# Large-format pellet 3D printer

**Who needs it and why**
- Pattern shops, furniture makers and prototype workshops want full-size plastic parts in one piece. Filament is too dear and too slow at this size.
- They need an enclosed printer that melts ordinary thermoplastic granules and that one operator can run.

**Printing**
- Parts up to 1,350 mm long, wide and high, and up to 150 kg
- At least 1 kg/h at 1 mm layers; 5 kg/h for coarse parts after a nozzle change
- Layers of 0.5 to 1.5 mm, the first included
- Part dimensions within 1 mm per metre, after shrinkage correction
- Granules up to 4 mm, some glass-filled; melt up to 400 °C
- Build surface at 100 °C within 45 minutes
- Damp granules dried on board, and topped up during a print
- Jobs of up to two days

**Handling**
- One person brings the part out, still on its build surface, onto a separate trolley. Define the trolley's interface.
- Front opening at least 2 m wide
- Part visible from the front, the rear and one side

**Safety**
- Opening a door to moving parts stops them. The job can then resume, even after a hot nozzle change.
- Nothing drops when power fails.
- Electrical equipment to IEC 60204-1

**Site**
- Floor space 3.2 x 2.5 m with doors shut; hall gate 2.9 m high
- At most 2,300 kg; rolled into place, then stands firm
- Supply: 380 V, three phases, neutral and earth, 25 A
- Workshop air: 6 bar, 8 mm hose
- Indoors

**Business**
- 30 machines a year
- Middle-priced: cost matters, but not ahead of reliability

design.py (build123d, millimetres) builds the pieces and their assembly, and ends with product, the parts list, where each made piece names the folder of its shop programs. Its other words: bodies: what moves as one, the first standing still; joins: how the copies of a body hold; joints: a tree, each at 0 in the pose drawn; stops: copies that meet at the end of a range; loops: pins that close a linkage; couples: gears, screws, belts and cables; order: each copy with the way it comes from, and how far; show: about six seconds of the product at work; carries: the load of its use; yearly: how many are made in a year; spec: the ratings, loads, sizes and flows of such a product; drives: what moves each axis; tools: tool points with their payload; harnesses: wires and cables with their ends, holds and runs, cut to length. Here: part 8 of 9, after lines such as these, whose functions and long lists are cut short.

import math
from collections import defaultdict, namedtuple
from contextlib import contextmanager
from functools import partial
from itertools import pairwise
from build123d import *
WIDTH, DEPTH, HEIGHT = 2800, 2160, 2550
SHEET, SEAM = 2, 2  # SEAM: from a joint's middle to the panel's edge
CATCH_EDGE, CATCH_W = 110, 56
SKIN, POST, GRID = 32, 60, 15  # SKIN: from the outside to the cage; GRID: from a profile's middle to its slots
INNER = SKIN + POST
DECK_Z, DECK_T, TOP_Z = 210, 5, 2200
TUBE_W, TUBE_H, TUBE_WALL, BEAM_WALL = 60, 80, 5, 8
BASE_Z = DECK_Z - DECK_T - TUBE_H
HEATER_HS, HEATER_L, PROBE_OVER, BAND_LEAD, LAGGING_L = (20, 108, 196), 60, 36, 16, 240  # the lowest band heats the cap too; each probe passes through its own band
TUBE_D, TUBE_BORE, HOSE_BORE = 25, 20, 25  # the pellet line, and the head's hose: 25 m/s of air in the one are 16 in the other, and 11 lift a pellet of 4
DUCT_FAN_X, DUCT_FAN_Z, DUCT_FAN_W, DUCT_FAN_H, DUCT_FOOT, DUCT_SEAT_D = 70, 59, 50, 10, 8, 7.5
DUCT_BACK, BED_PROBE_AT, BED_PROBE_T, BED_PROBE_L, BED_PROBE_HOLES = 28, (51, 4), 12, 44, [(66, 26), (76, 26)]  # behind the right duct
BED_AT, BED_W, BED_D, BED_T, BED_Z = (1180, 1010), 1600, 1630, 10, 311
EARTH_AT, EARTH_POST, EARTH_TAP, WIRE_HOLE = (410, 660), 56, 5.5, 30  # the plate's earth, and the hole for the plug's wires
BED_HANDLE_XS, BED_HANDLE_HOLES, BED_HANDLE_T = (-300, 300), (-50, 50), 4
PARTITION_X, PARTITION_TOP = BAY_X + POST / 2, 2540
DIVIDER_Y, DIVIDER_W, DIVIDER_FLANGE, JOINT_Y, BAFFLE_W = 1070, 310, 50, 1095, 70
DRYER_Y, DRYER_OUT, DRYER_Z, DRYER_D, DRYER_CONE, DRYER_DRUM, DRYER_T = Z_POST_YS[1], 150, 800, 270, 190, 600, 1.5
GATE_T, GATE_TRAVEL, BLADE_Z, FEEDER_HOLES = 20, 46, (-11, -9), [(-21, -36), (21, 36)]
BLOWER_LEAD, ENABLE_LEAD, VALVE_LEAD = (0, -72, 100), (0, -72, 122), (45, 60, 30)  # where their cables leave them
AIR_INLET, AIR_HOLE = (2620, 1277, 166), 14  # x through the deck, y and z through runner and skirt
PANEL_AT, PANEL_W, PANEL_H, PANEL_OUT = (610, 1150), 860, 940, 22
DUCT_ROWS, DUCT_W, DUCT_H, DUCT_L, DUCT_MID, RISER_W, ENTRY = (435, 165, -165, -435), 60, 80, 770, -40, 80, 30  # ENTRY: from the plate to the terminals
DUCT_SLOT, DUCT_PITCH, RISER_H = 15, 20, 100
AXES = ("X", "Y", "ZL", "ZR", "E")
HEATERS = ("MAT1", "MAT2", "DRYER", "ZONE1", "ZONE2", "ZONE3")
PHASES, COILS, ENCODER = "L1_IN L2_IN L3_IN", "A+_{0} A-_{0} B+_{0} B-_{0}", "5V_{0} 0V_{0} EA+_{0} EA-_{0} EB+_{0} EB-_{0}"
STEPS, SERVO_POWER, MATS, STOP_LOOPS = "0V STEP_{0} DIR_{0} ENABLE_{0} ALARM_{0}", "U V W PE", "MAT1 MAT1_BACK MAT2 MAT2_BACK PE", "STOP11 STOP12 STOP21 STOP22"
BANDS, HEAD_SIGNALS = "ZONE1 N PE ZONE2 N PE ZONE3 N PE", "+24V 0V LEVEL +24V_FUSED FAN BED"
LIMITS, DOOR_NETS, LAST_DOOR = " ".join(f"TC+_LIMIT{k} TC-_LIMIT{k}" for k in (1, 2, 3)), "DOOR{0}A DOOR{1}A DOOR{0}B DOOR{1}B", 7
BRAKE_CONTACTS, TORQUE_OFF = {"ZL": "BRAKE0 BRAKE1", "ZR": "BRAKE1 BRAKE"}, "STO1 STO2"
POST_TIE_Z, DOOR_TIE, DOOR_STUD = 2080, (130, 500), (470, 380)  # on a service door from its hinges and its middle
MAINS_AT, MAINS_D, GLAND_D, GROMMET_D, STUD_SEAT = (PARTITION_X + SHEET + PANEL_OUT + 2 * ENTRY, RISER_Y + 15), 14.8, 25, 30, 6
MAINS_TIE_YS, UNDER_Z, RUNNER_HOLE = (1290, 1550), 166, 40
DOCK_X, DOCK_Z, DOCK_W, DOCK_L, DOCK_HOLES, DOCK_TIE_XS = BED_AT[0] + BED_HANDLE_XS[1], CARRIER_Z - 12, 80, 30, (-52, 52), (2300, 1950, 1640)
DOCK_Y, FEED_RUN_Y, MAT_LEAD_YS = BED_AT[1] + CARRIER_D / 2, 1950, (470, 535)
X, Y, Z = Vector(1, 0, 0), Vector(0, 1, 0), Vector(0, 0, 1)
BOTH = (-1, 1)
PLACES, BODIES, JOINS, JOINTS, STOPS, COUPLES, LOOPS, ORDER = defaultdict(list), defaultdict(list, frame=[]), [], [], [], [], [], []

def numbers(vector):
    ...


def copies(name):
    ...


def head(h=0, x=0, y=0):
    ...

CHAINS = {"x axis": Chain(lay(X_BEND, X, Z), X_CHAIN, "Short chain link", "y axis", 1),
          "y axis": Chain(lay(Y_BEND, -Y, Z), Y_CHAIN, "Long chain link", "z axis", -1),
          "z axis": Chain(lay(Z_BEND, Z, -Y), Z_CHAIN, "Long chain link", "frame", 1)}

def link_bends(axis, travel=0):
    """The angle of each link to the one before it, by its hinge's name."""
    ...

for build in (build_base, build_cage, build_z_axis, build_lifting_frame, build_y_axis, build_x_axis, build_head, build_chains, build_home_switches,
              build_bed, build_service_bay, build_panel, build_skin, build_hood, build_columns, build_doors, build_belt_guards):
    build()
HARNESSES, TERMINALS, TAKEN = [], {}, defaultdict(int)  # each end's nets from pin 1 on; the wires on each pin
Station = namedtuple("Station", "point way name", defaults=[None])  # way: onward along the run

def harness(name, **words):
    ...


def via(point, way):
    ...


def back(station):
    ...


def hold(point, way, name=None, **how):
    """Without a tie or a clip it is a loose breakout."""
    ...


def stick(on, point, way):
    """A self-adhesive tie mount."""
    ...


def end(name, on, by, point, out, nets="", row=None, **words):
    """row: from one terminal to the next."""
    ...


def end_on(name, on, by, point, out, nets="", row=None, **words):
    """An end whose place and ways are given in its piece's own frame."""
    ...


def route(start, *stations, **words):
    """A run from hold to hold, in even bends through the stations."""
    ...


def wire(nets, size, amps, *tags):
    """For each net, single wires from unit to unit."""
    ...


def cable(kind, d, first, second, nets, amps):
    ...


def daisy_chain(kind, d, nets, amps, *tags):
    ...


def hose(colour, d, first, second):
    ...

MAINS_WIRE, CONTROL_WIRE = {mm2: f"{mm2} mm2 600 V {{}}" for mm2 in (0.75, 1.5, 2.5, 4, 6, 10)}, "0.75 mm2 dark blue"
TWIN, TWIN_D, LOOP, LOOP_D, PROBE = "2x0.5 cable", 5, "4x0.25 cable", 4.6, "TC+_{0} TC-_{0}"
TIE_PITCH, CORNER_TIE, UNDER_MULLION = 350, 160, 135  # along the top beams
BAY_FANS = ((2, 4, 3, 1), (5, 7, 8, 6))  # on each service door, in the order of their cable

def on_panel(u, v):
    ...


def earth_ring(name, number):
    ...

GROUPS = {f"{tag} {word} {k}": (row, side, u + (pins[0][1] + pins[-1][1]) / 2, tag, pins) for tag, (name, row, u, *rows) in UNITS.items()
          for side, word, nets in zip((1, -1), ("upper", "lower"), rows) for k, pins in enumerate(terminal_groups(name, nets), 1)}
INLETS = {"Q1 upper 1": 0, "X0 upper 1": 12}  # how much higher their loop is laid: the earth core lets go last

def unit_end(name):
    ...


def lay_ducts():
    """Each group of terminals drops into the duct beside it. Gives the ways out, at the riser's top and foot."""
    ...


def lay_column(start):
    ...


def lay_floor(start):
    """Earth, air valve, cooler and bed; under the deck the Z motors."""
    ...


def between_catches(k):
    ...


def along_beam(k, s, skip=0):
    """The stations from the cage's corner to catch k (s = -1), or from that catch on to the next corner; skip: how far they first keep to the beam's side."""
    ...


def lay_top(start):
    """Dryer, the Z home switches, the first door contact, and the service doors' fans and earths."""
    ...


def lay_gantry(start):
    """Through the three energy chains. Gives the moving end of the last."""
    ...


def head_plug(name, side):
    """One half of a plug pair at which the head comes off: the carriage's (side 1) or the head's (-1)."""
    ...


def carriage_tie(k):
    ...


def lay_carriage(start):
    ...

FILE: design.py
def connect_mains():
    thin, medium, thick, heavy, _, main = MAINS_WIRE.values()
    cable("9x0.75 chain cable", 9.4, "X1 upper 1", "heater socket", BANDS, 2.2)
    daisy_chain("2x0.75 cable", 5.4, "CONTROL_L N", 0.2, "X1 upper 2", *(f"P{k}" for k in range(6, 0, -1)))
    wire("PE", thick, 0, "X1 upper 2", "column earth")
    cable("3x0.75 cable", 5.8, "X1 upper 3", "cooler", "COOLER_L N PE", 0.5)
    cable("4x2.5 cable", 9.6, "X1 upper 4", "dryer", "DRYER_L DRYER N PE", 9)
    cable("5x4 cable", 12.4, "X1 upper 5", "dock", MATS, 12)
    wire("PE", main, 0, "X0 lower", "frame earth")
    wire("N", heavy, 16, "X0 lower", "X1 lower 4")
    for k in (1, 2):
        wire("PE", "4 mm2 flex {}", 0, "X1 upper 6", f"door earth {k}")
    wire("L1 L3", main, 22, "Q1", "K1", "F1")
    wire("L2", main, 22, "Q1", "K1")
    wire("L1_MID L2_MID L3_MID", main, 22, "K1", "K3")
    wire("L1_ON L2_ON L3_ON", main, 22, "K3", "F1")
    for k, (heater, size, amps, sensor) in enumerate(zip(HEATERS, (heavy, heavy, thick, thin, thin, thin), (9, 12, 9, 2.2, 2.2, 2.2), ("dock", "dock", "dryer", *["signal socket"] * 3)), 1):
        wire(f"{heater}_L", size, amps, "F1", f"V{k}", *["X1 lower"] * (heater == "DRYER"))
        wire(heater, size, amps, f"V{k}", "X1 lower")
        cable(TWIN, TWIN_D, f"V{k}", f"P{k}", f"HEAT+_{heater} HEAT-_{heater}", 0.02)
        cable("2x0.22 screened type K thermocouple chain cable", 4.6, f"P{k}", sensor, PROBE.format(heater), 0)
    cable("6x0.22 screened type K thermocouple chain cable", 6.5, "B1", "signal socket", LIMITS, 0)
    wire("MAT1_BACK MAT2_BACK", heavy, 12, "F1", "X1 lower")
    wire("COOLER_L CONTROL_L", thin, 0.8, "F1", "X1 lower")
    cable("3x0.75 cable", 5.8, "X1 lower 2", "G2", "CONTROL_L N PE", 0.6)
    for unit, line in (("G1", "MOTOR_L"), ("T5", "SERVO_L")):
        wire(line, medium, 4, "F1", unit)
        wire("N", medium, 4, "X1 lower", unit)
        wire("PE", medium, 0, "X1 lower 6", unit)


def connect_drives():
    for k, axis in enumerate(AXES, 1):
        if axis != "E":
            wire("+48V PGND", "2.5 mm2 violet", 4, "G1", f"T{k}")
        cable("4x0.75 screened chain cable", 6.9, f"T{k} upper 2", f"M{axis}", *((SERVO_POWER, 3.5) if axis == "E" else (COILS.format(axis), 4.2)))
        cable("6x0.14 screened chain cable", 5, f"T{k}", f"M{axis}", ENCODER.format(axis), 0.1)
        cable("5x0.14 screened cable", 4.7, f"J{k}", f"T{k}", STEPS.format(axis), 0.02)
    for k, axis in enumerate(AXES[:4], 9):
        cable("3x0.34 chain cable", 4.7, f"J{k}", f"home {axis}", f"+24V_FUSED 0V HOME_{axis}", 0.02)


def connect_control():
    wire("+24V 0V", CONTROL_WIRE, 0.4, "X2 lower 1", "J6")
    wire("+24V_FUSED FAN BED", CONTROL_WIRE, 0.2, "J13", "X2 lower 1")
    cable("6x0.25 chain cable", 5.6, "X2 lower 2", "signal socket", HEAD_SIGNALS, 0.2)
    for unit, nets, amps in (("cooler", "HOT7 HOT8", 0.05), ("valve", "VALVE 0V", 0.13), ("MZL", "BRAKE 0V", 0.5), ("MZR", "BRAKE 0V", 0.5)):
        cable(TWIN, TWIN_D, "X2 lower", unit, nets, amps)
    for fans in BAY_FANS:
        daisy_chain("2x0.5 flex cable", TWIN_D, "+24V 0V", 0.7, "X2 lower 5", *(f"bay fan {n}" for n in fans))
    for unit, nets, amps in (("screen", "+24V 0V", 0.4), ("start", "LAMP 0V", 0.02)):
        cable(TWIN, TWIN_D, "X2 lower 6", unit, nets, amps)
    for k, unit, amps in ((1, "G2", 4), (2, "A1 upper", 0.4), (5, "K2", 1.7), (6, "B1", 0.1)):
        wire("+24V 0V", CONTROL_WIRE, amps, f"X2 upper {k}", unit)
    for k, contactor in enumerate(("K1", "K3"), 1):
        cable(TWIN, TWIN_D, "K2 upper", contactor, f"COIL{k} 0V", 0.25)
    for k, pair in enumerate(pairwise(("K2", "K1", "K3", "K2"))):
        wire(f"CHECK{k}", CONTROL_WIRE, 0.05, *pair)
    for net, pair in zip(("BRAKE0", "BRAKE1", "BRAKE"), pairwise(("K2", "T3", "T4", "X2 upper"))):
        wire(net, CONTROL_WIRE, 1, *pair)
    wire("READY SHUT", CONTROL_WIRE, 0.01, "K2", "A1")
    daisy_chain("2x0.25 screened cable", 4.2, TORQUE_OFF, 0.05, "K2", *(f"T{k + 1}" for k in range(len(AXES))))
    wire("LEVEL VALVE LAMP", CONTROL_WIRE, 0.13, "A1", "X2 upper")
    cable("4x0.5 cable", 5.7, "K2", "stop", STOP_LOOPS, 0.05)
    cable(TWIN, TWIN_D, "K2", "start", "START1 START2", 0.05)
    cable(LOOP, LOOP_D, "K2", "door 1 in", DOOR_NETS.format(0, LAST_DOOR), 0.05)
    controllers = [f"P{n + 1}" for n in range(len(HEATERS))]
    daisy_chain("2x0.14 screened twisted cable", 3.8, "HEAT_A HEAT_B", 0.03, "A1 lower", *controllers)
    for k, pair in enumerate(pairwise(["K2", *controllers, "B1", "X2 upper", "A1", "K2"])):
        wire(f"HOT{k}", CONTROL_WIRE, 0.05, *pair)
    for socket, unit, line in (("J7", "screen", "SCREEN"), ("J8", "A1 lower", "LOGIC")):
        cable("3x0.14 screened twisted cable", 4.2, socket, unit, f"0V {line}_A {line}_B", 0.03)


BED_NETS = " ".join([MATS, *map(PROBE.format, HEATERS[:2])])


def wire_machine():
    harness("Machine", after=BODIES["rear service door"][-1])  # before the glazed doors are hung
    top, foot = lay_ducts()
    lay_column(top)
    lay_floor(foot)
    lay_top(top)
    lay_carriage(lay_gantry(top))
    connect_mains()
    connect_drives()
    connect_control()
    hose("clear antistatic steel-helix spiral", TUBE_D, "pellets in", "pellets out")  # for 125 C; it keeps round down to a radius of 40
    hose("orange", 8, "cooler out", "throat in")
    hose("red", 8, "throat out", "cooler in")


def wire_head():
    harness("Head")
    last = route(back(head_plug("signal", -1)), carriage_tie(1))
    route(back(head_plug("heater", -1)), via(head(412, 76, 0), -Z), last)
    route(last, via(head(280, 85, -5), -Y), via(head(330, 88, -45), Z), via(head(440, 85, -62), Z), end_on("level", "Level sensor-1", "lead", (0, 0, 20), Z, "+24V 0V LEVEL"))
    cable("3x0.14 cable", 3.5, "signal plug", "level", "+24V 0V LEVEL", 0.03)
    forks = {}
    for k, h in list(enumerate(HEATER_HS, 1))[::-1]:
        probe, band = PROBE.format(f"ZONE{k}"), f"ZONE{k} N PE"
        if k < len(HEATER_HS):
            last = forks[k] = route(last, hold(head(h + PROBE_OVER + 35, 55, 55), -Z))
        route(last, via(head(h + PROBE_OVER + 2, 22, 64), -X), end_on(f"probe {k}", f"Thermocouple-{k}", "lead", (0, 0, 16), Z, probe))
        route(last, via(head(h + BAND_LEAD + 2, 28, 62), -X), end_on(f"band {k}", f"Band heater-{4 - k}", "lead", (4, 35, BAND_LEAD), Y, f"{band} {PROBE.format(f'LIMIT{k}')}"))
    for k in (1, 2, 3):
        cable("3x0.75 glass-braided nickel cable", 4.5, "heater plug", f"band {k}", f"ZONE{k} N PE", 2.2)
        cable("2x0.22 glass-braided type K thermocouple cable", 3, "signal plug", f"probe {k}", PROBE.format(f"ZONE{k}"), 0)
        cable("2x0.22 glass-braided type K thermocouple cable", 3, "signal plug", f"band {k}", PROBE.format(f"LIMIT{k}"), 0)
    for k, s in enumerate(BOTH, 1):
        over = [via(head(110, 0, 78), -X), via(head(115, -DUCT_FAN_X, 50), -Y)] if s < 0 else []
        route(forks[2], *over, end_on(f"part fan {k}", f"Part fan-{k}", "lead", (-14, 21 * s, 10), Z, "+24V_FUSED FAN"))
        cable("2x0.14 PTFE cable", 3, "signal plug", f"part fan {k}", "+24V_FUSED FAN", 0.1)
    route(forks[2], end_on("bed probe", "Bed probe-1", "lead", (BED_PROBE_AT[0], DUCT_BACK + BED_PROBE_T / 2, BED_PROBE_AT[1] + BED_PROBE_L), Z, "+24V 0V BED"))
    cable("3x0.14 PTFE cable", 3.2, "signal plug", "bed probe", "+24V 0V BED", 0.02)


def wire_doors():
    for k in range(1, LAST_DOOR):
        harness(f"Door link {k}")
        first, *stations = along_beam(k, 1, UNDER_MULLION * (k == 1)) + along_beam(k + 1, -1) if k % 2 else between_catches(k)
        route(back(first), *stations)
        cable(LOOP, LOOP_D, first.name, stations[-1].name, DOOR_NETS.format(k, LAST_DOOR), 0.05)


def wire_dryer_catch():
    harness("Dryer pause", after=BODIES["rear service door"][-1])
    catch = end_on("dryer catch", "Dryer catch-1", "screw", (-CATCH_W / 2, -5, TWIN_D / 2), -X, "RUN1 RUN2", pitch=1.5)
    route(back(catch), via((WIDTH - SKIN + TWIN_D / 2, DIVIDER_Y + 55, TOP_Z - 25), -Z), *[stick("Bay divider-1", (x, DIVIDER_Y + SHEET + TWIN_D / 2, POST_TIE_Z), -X) for x in (2680, 2560)],
          *[stick("Rear partition-1", (PARTITION_X + SHEET + TWIN_D / 2, y, z), Y) for y, z in ((1200, POST_TIE_Z), (1450, 1970))],
          end_on("enable", "Dryer blower-1", "screw", ENABLE_LEAD, -Y, "RUN1 RUN2", pitch=2))
    cable(TWIN, TWIN_D, "dryer catch", "enable", "RUN1 RUN2", 0.02)


def wire_supply():
    (x, y), nets = MAINS_AT, f"{PHASES} N PE"
    harness("Supply")
    jacket = Station(Vector(x, y, PANEL_AT[1] + DUCT_ROWS[0] - 50), -Z, "jacket")
    HARNESSES[-1]["ends"]["jacket"], TERMINALS["jacket"] = {"by": "strip", "at": numbers(jacket.point), "along": numbers(-Z)}, nets.split()
    for name, slack in INLETS.items():
        slot = on_panel(DUCT_PITCH * round(GROUPS[name][2] / DUCT_PITCH), DUCT_ROWS[0] - DUCT_W / 2)
        route(back(unit_end(name)), via(slot + X * slack, Z), via(jacket.point + (slack - 12, slack - 42, 60 + slack), Y + X / 2), jacket, dressed=True)
        wire(" ".join(TERMINALS[name]), MAINS_WIRE[6], 22, "jacket", name)
    gland = route(jacket, hold((x, y, DECK_Z + 9), -Z, by="Mains gland-1"), **{"in": "Riser duct-1"})
    route(gland, via((x, y + 65, BASE_Z + 8), Y), *[hold((x, v, DECK_Z - DECK_T - MAINS_D / 2), Y, tie="Deck-1") for v in MAINS_TIE_YS],
          stick("Base beam-2", (x, DEPTH - INNER - TUBE_W / 2, BASE_Z - MAINS_D / 2), Y), end("mains", None, "open", (x, DEPTH + 45, 50), Z - Y, nets))
    cable("5x6 cable", MAINS_D, "mains", "jacket", nets, 22)

def wire_bed():
    harness("Bed", after="Bed screw-1")
    nets = f"{BED_NETS} PE"
    pins = {str(k + 1): numbers(Vector(DOCK_X, DOCK_Y, DOCK_Z) + (X * 10.5).rotate(Axis.Y, 36 * k)) for k in range(len(nets.split()))}
    fork = route(back(end_on("bed plug", "Bed plug-1", "screw", (0, 0, 0), -Z, nets, pins=pins)), hold((DOCK_X, DOCK_Y - 60, DOCK_Z), -Y))
    route(fork, via((DOCK_X + 40, DOCK_Y - 90, DOCK_Z), X), earth_ring("bed earth", 2))
    route(fork, end_on("plate earth", "Earth post-1", "ring M6", (0, 0, EARTH_POST), X, "PE"))
    for earth in ("bed earth", "plate earth"):
        wire("PE", "4 mm2 silicone {}", 0, "bed plug", earth)
    for heater, zone, y, amps in zip(HEATERS, ("Inner", "Outer"), MAT_LEAD_YS, (9, 12)):
        route(fork, via((DOCK_X, BED_AT[1] + y + 45, DOCK_Z), -Y),
              end_on(heater, f"{zone} heating mat-1", "lead", (BED_HANDLE_XS[1], y, -2), -Z, f"{heater} {heater}_BACK {PROBE.format(heater)}"), cover="sleeve")
        wire(f"{heater} {heater}_BACK", "4 mm2 silicone white", amps, "bed plug", heater)
        cable("2x0.22 type K thermocouple cable", 3, "bed plug", heater, PROBE.format(heater), 0)


def wire_sockets():
    for name, deep, x in (("Usb socket", 24, 90), ("Card socket", 34, 30)):
        harness(f"{name} lead")
        first, last = end_on("socket", f"{name}-1", "lead", (0, 0, -deep), -Z), end_on("port", "Screen case-1", "USB-A", (x, -50, -36), -Z)
        route(back(first), via((first.point + last.point) / 2 + Y * 50, Z), last)
        HARNESSES[-1]["cables"].append({"kind": "USB cable", "d": 4, "from": "socket", "to": "port", "amps": 0.5})


def pipe_air():
    x, y, z = AIR_INLET
    harness("Air inlet")
    route(back(end_on("filter", "Air unit-1", "fitting", (-60, 0, 30), -X)), via((2540, 1115, 420), X - Z), via((x, y, DECK_Z), -Z), via((x + 45, y, z), X),
          hold((WIDTH - SHEET / 2, y, z), X, by="Skirt grommet-1"), end("compressor", None, "open", (WIDTH + 105, y, z), -X))
    hose("blue", 8, "compressor", "filter")
    harness("Conveying air")
    route(back(end_on("air valve", "Air unit-1", "fitting", (60, 0, 30), X)), via((2580, DRYER_Y + 40, 600 - GATE_T), Y + Z / 4), via((2612, DRYER_Y + 130, 675 - GATE_T), Z),
          end_on("jet", "Venturi feeder-1", "fitting", (0, 44, -65), Y))
    hose("blue", 8, "air valve", "jet")


for build in (wire_supply, wire_machine, wire_head, wire_doors, wire_dryer_catch, wire_bed, wire_sockets, pipe_air):
    build()


POSE = defaultdict(float)


def stroke(seconds, goal):
    """A move of the axes in steps of 30 mm, with their chains rolling along."""
    axes, moves = [axis for axis in CHAINS if axis in goal], []
    count = math.ceil(max(abs(goal[axis] - POSE[axis]) for axis in axes) / 30)
    for n in range(1, count + 1):
        move = {name: POSE[name] + (value - POSE[name]) * n / count for name, value in goal.items()}
        for axis in axes:
            drawn = link_bends(axis)
            move |= {name: angle - drawn[name] for name, angle in link_bends(axis, move[axis]).items()}
        moves.append({"move": move, "seconds": round(seconds / count, 3), "steady": True})
    POSE.update(goal)
    return moves


if __name__ == "__main__":
    assembly = Compound(children=[
        *copies("Base beam"),  # Base beam
        *copies("Base runner"),  # Base runner
        *copies("Base cross tube"),  # Base cross tube
        *copies("Z bearing plate"),  # Z bearing plate
        *copies("Z motor plate"),  # Z motor plate
        *copies("Castor pad"),  # Castor pad
        *copies("Foot pad"),  # Foot pad
        *copies("Dock apron"),  # Dock apron
        *copies("Castor fork"),  # Castor fork
        *copies("Castor wheel"),  # Castor wheel
        *copies("Levelling foot"),  # Levelling foot
        *copies("Fixed bearing housing"),  # Fixed bearing housing
        *copies("Fixed bearing ring"),  # Fixed bearing ring
        *copies("Cap screw M5x18"),  # Cap screw M5x18
        *copies("Z motor case"),  # Z motor case
        *copies("Z motor shaft"),  # Z motor shaft
        *copies("Pulley 14"),  # Pulley 14
        *copies("Set screw M5x8"),  # Set screw M5x8
        *copies("Cap screw M6x20"),  # Cap screw M6x20
        *copies("Deck"),  # Deck
        *copies("Earth stud"),  # Earth stud
        *copies("Bed stop"),  # Bed stop
        *copies("Bed guide"),  # Bed guide
        *copies("Pawl lug"),  # Pawl lug
        *copies("Clamp stand"),  # Clamp stand
        *copies("Deck grommet"),  # Deck grommet
        *copies("Mains gland"),  # Mains gland
        *copies("Gland nut"),  # Gland nut
        *copies("Row of 5 screws M6x12"),  # Row of 5 screws M6x12
        *copies("Sill"),  # Sill
        *copies("Cap screw M8x60"),  # Cap screw M8x60
        *copies("Post"),  # Post
        *copies("Cap screw M8x70"),  # Cap screw M8x70
        *copies("Top beam"),  # Top beam
        *copies("Dock stop"),  # Dock stop
        *copies("Slot nut B8 M6"),  # Slot nut B8 M6
        *copies("Cap screw M6x28"),  # Cap screw M6x28
        *copies("Z post"),  # Z post
        *copies("Corner bracket"),  # Corner bracket
        *copies("Cap screw M6x10"),  # Cap screw M6x10
        *copies("Slot nut B8 M6 x 60"),  # Slot nut B8 M6 x 60
        *copies("Cap screw M6x14"),  # Cap screw M6x14
        *copies("Side beam"),  # Side beam
        *copies("Slot nut B8 M6 x 302"),  # Slot nut B8 M6 x 302
        *copies("Slot nut B8 M6 x 488"),  # Slot nut B8 M6 x 488
        *copies("Slot nut B8 M5 x 1870"),  # Slot nut B8 M5 x 1870
        *copies("Z rail"),  # Z rail
        *copies("Row of 31 screws M5x16"),  # Row of 31 screws M5x16
        *copies("Guide block 20"),  # Guide block 20
        *copies("Rail buffer 20"),  # Rail buffer 20
        *copies("Cap screw M5x16"),  # Cap screw M5x16
        *copies("Z plate"),  # Z plate
        *copies("Z shelf"),  # Z shelf
        *copies("Z gusset"),  # Z gusset
        *copies("Ball screw"),  # Ball screw
        *copies("Ball nut"),  # Ball nut
        *copies("Cap screw M6x25"),  # Cap screw M6x25
        *copies("Row of 4 screws M5x16"),  # Row of 4 screws M5x16
        *copies("Support bearing housing"),  # Support bearing housing
        *copies("Support bearing ring"),  # Support bearing ring
        *copies("Slot nut B8 M6 x 72"),  # Slot nut B8 M6 x 72
        *copies("Cap screw M6x40"),  # Cap screw M6x40
        *copies("Z key"),  # Z key
        *copies("Pulley 12"),  # Pulley 12
        *copies("Screw brake housing"),  # Screw brake housing
        *copies("Screw brake hub"),  # Screw brake hub
        *copies("Z motor belt"),  # Z motor belt
        *copies("Z link belt"),  # Z link belt
        *copies("Short tension stud"),  # Short tension stud
        *copies("Tension roller"),  # Tension roller
        *copies("Cap screw M8x22"),  # Cap screw M8x22
        *copies("Deck hatch"),  # Deck hatch
        *copies("Button screw M6x8"),  # Button screw M6x8
        *copies("Long tension stud"),  # Long tension stud
        *copies("Lift cross beam"),  # Lift cross beam
        *copies("Lift side beam"),  # Lift side beam
        *copies("Cap screw M12x55"),  # Cap screw M12x55
        *copies("Corner plate"),  # Corner plate
        *copies("Cap screw M12x80"),  # Cap screw M12x80
        *copies("Slot nut B10 M8"),  # Slot nut B10 M8
        *copies("Tapped cheek"),  # Tapped cheek
        *copies("Plain cheek"),  # Plain cheek
        *copies("Cap screw M5x20"),  # Cap screw M5x20
        *copies("Idler"),  # Idler
        *copies("Long axle"),  # Long axle
        *copies("Slot nut B10 M6 x 48"),  # Slot nut B10 M6 x 48
        *copies("Slot nut B10 M5 x 1750"),  # Slot nut B10 M5 x 1750
        *copies("Y rail"),  # Y rail
        *copies("Row of 29 screws M5x20"),  # Row of 29 screws M5x20
        *copies("Y shaft"),  # Y shaft
        *copies("Shaft block"),  # Shaft block
        *copies("Shaft bearing outer"),  # Shaft bearing outer
        *copies("Shaft bearing inner"),  # Shaft bearing inner
        *copies("Y key"),  # Y key
        *copies("Pulley 15"),  # Pulley 15
        *copies("Y coupling"),  # Y coupling
        *copies("Y motor bracket"),  # Y motor bracket
        *copies("Button screw M6x16"),  # Button screw M6x16
        *copies("Stepper case"),  # Stepper case
        *copies("Stepper shaft"),  # Stepper shaft
        *copies("Cap screw M6x16"),  # Cap screw M6x16
        *copies("Saddle"),  # Saddle
        *copies("Y belt"),  # Y belt
        *copies("Y belt tensioner"),  # Y belt tensioner
        *copies("Cap screw M5x22"),  # Cap screw M5x22
        *copies("Y belt clamp"),  # Y belt clamp
        *copies("Cap screw M5x45"),  # Cap screw M5x45
        *copies("X beam"),  # X beam
        *copies("Slot nut B8 M4 x 1690"),  # Slot nut B8 M4 x 1690
        *copies("X rail"),  # X rail
        *copies("Row of 28 screws M4x18"),  # Row of 28 screws M4x18
        *copies("Guide block 15"),  # Guide block 15
        *copies("Rail buffer 15"),  # Rail buffer 15
        *copies("Cap screw M4x18"),  # Cap screw M4x18
        *copies("Slot nut B8 M6 x 48"),  # Slot nut B8 M6 x 48
        *copies("Cap screw M6x18"),  # Cap screw M6x18
        *copies("X motor plate"),  # X motor plate
        *copies("Button screw M6x14"),  # Button screw M6x14
        *copies("X idler plate"),  # X idler plate
        *copies("Countersunk screw M6x16"),  # Countersunk screw M6x16
        *copies("Short axle"),  # Short axle
        *copies("X belt"),  # X belt
        *copies("X end cover"),  # X end cover
        *copies("Button screw M6x10"),  # Button screw M6x10
        *copies("Carriage plate"),  # Carriage plate
        *copies("X belt clamp"),  # X belt clamp
        *copies("Cap screw M4x16"),  # Cap screw M4x16
        *copies("X tow bracket"),  # X tow bracket
        *copies("Button screw M6x12"),  # Button screw M6x12
        *copies("Row of 16 screws M4x12"),  # Row of 16 screws M4x12
        *copies("Feed throat"),  # Feed throat
        *copies("Head dowel"),  # Head dowel
        *copies("Thermal washer"),  # Thermal washer
        *copies("Barrel"),  # Barrel
        *copies("Extruder screw"),  # Extruder screw
        *copies("Screw seal"),  # Screw seal
        *copies("Thrust shaft washer"),  # Thrust shaft washer
        *copies("Thrust housing washer"),  # Thrust housing washer
        *copies("Screw key"),  # Screw key
        *copies("Thrust housing"),  # Thrust housing
        *copies("Screw coupling"),  # Screw coupling
        *copies("Reducer input"),  # Reducer input
        *copies("Reducer output"),  # Reducer output
        *copies("Reducer case"),  # Reducer case
        *copies("Set screw M5x6"),  # Set screw M5x6
        *copies("Servo case"),  # Servo case
        *copies("Servo shaft"),  # Servo shaft
        *copies("Barrel cap"),  # Barrel cap
        *copies("Band heater"),  # Band heater
        *copies("Barrel insulation"),  # Barrel insulation
        *copies("Thermocouple"),  # Thermocouple
        *copies("Nozzle"),  # Nozzle
        *copies("Barrel cover"),  # Barrel cover
        *copies("Coolant elbow"),  # Coolant elbow
        *copies("Button screw M4x10"),  # Button screw M4x10
        *copies("Air duct"),  # Air duct
        *copies("Cap screw M4x60"),  # Cap screw M4x60
        *copies("Part fan"),  # Part fan
        *copies("Cap screw M3x16"),  # Cap screw M3x16
        *copies("Probe duct"),  # Probe duct
        *copies("Bed probe"),  # Bed probe
        *copies("Cap screw M4x20"),  # Cap screw M4x20
        *copies("Cap screw M6x75"),  # Cap screw M6x75
        *copies("Feed chute"),  # Feed chute
        *copies("Cap screw M5x30"),  # Cap screw M5x30
        *copies("Hopper funnel"),  # Hopper funnel
        *copies("Sight tube"),  # Sight tube
        *copies("Hopper cap"),  # Hopper cap
        *copies("Cap screw M4x100"),  # Cap screw M4x100
        *copies("Level sensor"),  # Level sensor
        *copies("Air separator"),  # Air separator
        *copies("Vent screen"),  # Vent screen
        *copies("Hose clip"),  # Hose clip
        *copies("Hose adapter"),  # Hose adapter
        *copies("Pellet hose"),  # Pellet hose
        *copies("X chain tray"),  # X chain tray
        *copies("Slot nut B8 M5 x 1508"),  # Slot nut B8 M5 x 1508
        *copies("Button screw M5x10"),  # Button screw M5x10
        *copies("Chain fixed end"),  # Chain fixed end
        *copies("Button screw M5x8"),  # Button screw M5x8
        *copies("Short chain link"),  # Short chain link
        *copies("Chain moving end"),  # Chain moving end
        *copies("Y chain tray"),  # Y chain tray
        *copies("Slot nut B10 M6 x 618"),  # Slot nut B10 M6 x 618
        *copies("Y tow arm"),  # Y tow arm
        *copies("Long chain link"),  # Long chain link
        *copies("Z tow bracket"),  # Z tow bracket
        *copies("Home switch"),  # Home switch
        *copies("Slot nut B8 M5"),  # Slot nut B8 M5
        *copies("Slot nut B10 M5"),  # Slot nut B10 M5
        *copies("Z home switch"),  # Z home switch
        *copies("Bed socket"),  # Bed socket
        *copies("Carrier side"),  # Carrier side
        *copies("Carrier cross tube"),  # Carrier cross tube
        *copies("Clamp lug"),  # Clamp lug
        *copies("Stop lug"),  # Stop lug
        *copies("Bed roller"),  # Bed roller
        *copies("Bed handle"),  # Bed handle
        *copies("Bed plug"),  # Bed plug
        *copies("Bed grommet"),  # Bed grommet
        *copies("Bed jack"),  # Bed jack
        *copies("Bed plate"),  # Bed plate
        *copies("Inner heating mat"),  # Inner heating mat
        *copies("Outer heating mat"),  # Outer heating mat
        *copies("Bed insulation"),  # Bed insulation
        *copies("Earth post"),  # Earth post
        *copies("Bed screw"),  # Bed screw
        *copies("Build sheet"),  # Build sheet
        *copies("Z motor cover"),  # Z motor cover
        *copies("Toggle base"),  # Toggle base
        *copies("Toggle bar"),  # Toggle bar
        *copies("Toggle link"),  # Toggle link
        *copies("Toggle lever"),  # Toggle lever
        *copies("Toggle grip"),  # Toggle grip
        *copies("Wide nozzle"),  # Wide nozzle
        *copies("Bed pawl"),  # Bed pawl
        *copies("Pawl axle"),  # Pawl axle
        *copies("Front partition"),  # Front partition
        *copies("Clinch nut"),  # Clinch nut
        *copies("Slot nut B8 M5 x 1668"),  # Slot nut B8 M5 x 1668
        *copies("Rear partition"),  # Rear partition
        *copies("Long edge trim"),  # Long edge trim
        *copies("Short edge trim"),  # Short edge trim
        *copies("Window guard"),  # Window guard
        *copies("Tapping screw"),  # Tapping screw
        *copies("Bay divider"),  # Bay divider
        *copies("Small wall grommet"),  # Small wall grommet
        *copies("Large wall grommet"),  # Large wall grommet
        *copies("Main switch handle"),  # Main switch handle
        *copies("Lock bolt"),  # Lock bolt
        *copies("Lock body"),  # Lock body
        *copies("Ring nut"),  # Ring nut
        *copies("Slot nut B8 M5 x 40"),  # Slot nut B8 M5 x 40
        *copies("Button screw M5x12"),  # Button screw M5x12
        *copies("Dryer shelf"),  # Dryer shelf
        *copies("Slot nut B8 M5 x 990"),  # Slot nut B8 M5 x 990
        *copies("Cap screw M5x14"),  # Cap screw M5x14
        *copies("Dryer lid"),  # Dryer lid
        *copies("Hot air pipe"),  # Hot air pipe
        *copies("Spreader cone"),  # Spreader cone
        *copies("Dryer drum"),  # Dryer drum
        *copies("Dryer cone"),  # Dryer cone
        *copies("Dryer flange"),  # Dryer flange
        *copies("Filler funnel"),  # Filler funnel
        *copies("Exhaust stub"),  # Exhaust stub
        *copies("Dryer blower"),  # Dryer blower
        *copies("Cap screw M5x10"),  # Cap screw M5x10
        *copies("Filler plug"),  # Filler plug
        *copies("Dryer jacket"),  # Dryer jacket
        *copies("Dryer door"),  # Dryer door
        *copies("Cap screw M5x12"),  # Cap screw M5x12
        *copies("Gate body"),  # Gate body
        *copies("Gate blade"),  # Gate blade
        *copies("Venturi feeder"),  # Venturi feeder
        *copies("Air unit"),  # Air unit
        *copies("Water cooler"),  # Water cooler
        *copies("Mounting plate"),  # Mounting plate
        *copies("Din rail"),  # Din rail
        *copies("Riser duct"),  # Riser duct
        *copies("Wiring duct"),  # Wiring duct
        *copies("Contactor"),  # Contactor
        *copies("Breaker bank"),  # Breaker bank
        *copies("Heater relay"),  # Heater relay
        *copies("Mains terminals"),  # Mains terminals
        *copies("Isolator"),  # Isolator
        *copies("Supply terminals"),  # Supply terminals
        *copies("Motor supply"),  # Motor supply
        *copies("Stepper drive"),  # Stepper drive
        *copies("Servo drive"),  # Servo drive
        *copies("Control supply"),  # Control supply
        *copies("Safety relay"),  # Safety relay
        *copies("Logic controller"),  # Logic controller
        *copies("Heat limiter"),  # Heat limiter
        *copies("Control terminals"),  # Control terminals
        *copies("Board carrier"),  # Board carrier
        *copies("Motion board"),  # Motion board
        *copies("Left skirt"),  # Left skirt
        *copies("Middle skirt"),  # Middle skirt
        *copies("Slot nut B8 M5 x 1198"),  # Slot nut B8 M5 x 1198
        *copies("Right skirt"),  # Right skirt
        *copies("Slot nut B8 M5 x 266"),  # Slot nut B8 M5 x 266
        *copies("Rear skirt"),  # Rear skirt
        *copies("Slot nut B8 M5 x 1018"),  # Slot nut B8 M5 x 1018
        *copies("Side skirt"),  # Side skirt
        *copies("Skirt grommet"),  # Skirt grommet
        *copies("Slot tie block"),  # Slot tie block
        *copies("Left corner cover"),  # Left corner cover
        *copies("Slot nut B8 M5 x 1648"),  # Slot nut B8 M5 x 1648
        *copies("Right corner cover"),  # Right corner cover
        *copies("Left roof"),  # Left roof
        *copies("Long fascia"),  # Long fascia
        *copies("Side fascia"),  # Side fascia
        *copies("Hood corner"),  # Hood corner
        *copies("Right roof"),  # Right roof
        *copies("Short fascia"),  # Short fascia
        *copies("Roof rib"),  # Roof rib
        *copies("Hood mullion"),  # Hood mullion
        *copies("Hood baffle"),  # Hood baffle
        *copies("Hood closer"),  # Hood closer
        *copies("Roof seal"),  # Roof seal
        *copies("Divider seal"),  # Divider seal
        *copies("Fascia filler"),  # Fascia filler
        *copies("Slot nut B8 M5 x 2664"),  # Slot nut B8 M5 x 2664
        *copies("Exhaust duct"),  # Exhaust duct
        *copies("Corner magnet"),  # Corner magnet
        *copies("Mullion magnet"),  # Mullion magnet
        *copies("Long cover"),  # Long cover
        *copies("Recessed pull"),  # Recessed pull
        *copies("Short cover"),  # Short cover
        *copies("Side cover"),  # Side cover
        *copies("Post seal"),  # Post seal
        *copies("Control column"),  # Control column
        *copies("Weld nut"),  # Weld nut
        *copies("Front closing strip"),  # Front closing strip
        *copies("Screen box"),  # Screen box
        *copies("Name plate"),  # Name plate
        *copies("Screen case"),  # Screen case
        *copies("Screen glass"),  # Screen glass
        *copies("Stop guard"),  # Stop guard
        *copies("Stop mushroom"),  # Stop mushroom
        *copies("Power button body"),  # Power button body
        *copies("Power button cap"),  # Power button cap
        *copies("Legend plates"),  # Legend plates
        *copies("Usb socket"),  # Usb socket
        *copies("Row of 2 screws M3x8"),  # Row of 2 screws M3x8
        *copies("Card socket"),  # Card socket
        *copies("Heat controller"),  # Heat controller
        *copies("Rear column"),  # Rear column
        *copies("Rear closing strip"),  # Rear closing strip
        *copies("Cap screw M5x70"),  # Cap screw M5x70
        *copies("Door catch"),  # Door catch
        *copies("Dryer catch"),  # Dryer catch
        *copies("Slot nut B8 M5 x 238"),  # Slot nut B8 M5 x 238
        *copies("Service door"),  # Service door
        *copies("Tie bridge"),  # Tie bridge
        *copies("Lock keeper"),  # Lock keeper
        *copies("Bay fan"),  # Bay fan
        *copies("Fan grille"),  # Fan grille
        *copies("Row of 16 screws M4x20"),  # Row of 16 screws M4x20
        *copies("Door handle"),  # Door handle
        *copies("Hinge pin half"),  # Hinge pin half
        *copies("Hinge eye half"),  # Hinge eye half
        *copies("Jamb leaf"),  # Jamb leaf
        *copies("Door pane"),  # Door pane
        *copies("Glazing bead"),  # Glazing bead
        *copies("Front fold leaf"),  # Front fold leaf
        *copies("Edge bar"),  # Edge bar
        *copies("Row of 27 screws M5x8"),  # Row of 27 screws M5x8
        *copies("Leaf stiffener"),  # Leaf stiffener
        *copies("Single leaf"),  # Single leaf
        *copies("Side leaf"),  # Side leaf
        *copies("Side pane"),  # Side pane
        *copies("Rear fold leaf"),  # Rear fold leaf
        *copies("Belt guard"),  # Belt guard
    ])

product = {
    "name": "Large-format pellet 3D printer",
    "yearly": 30,
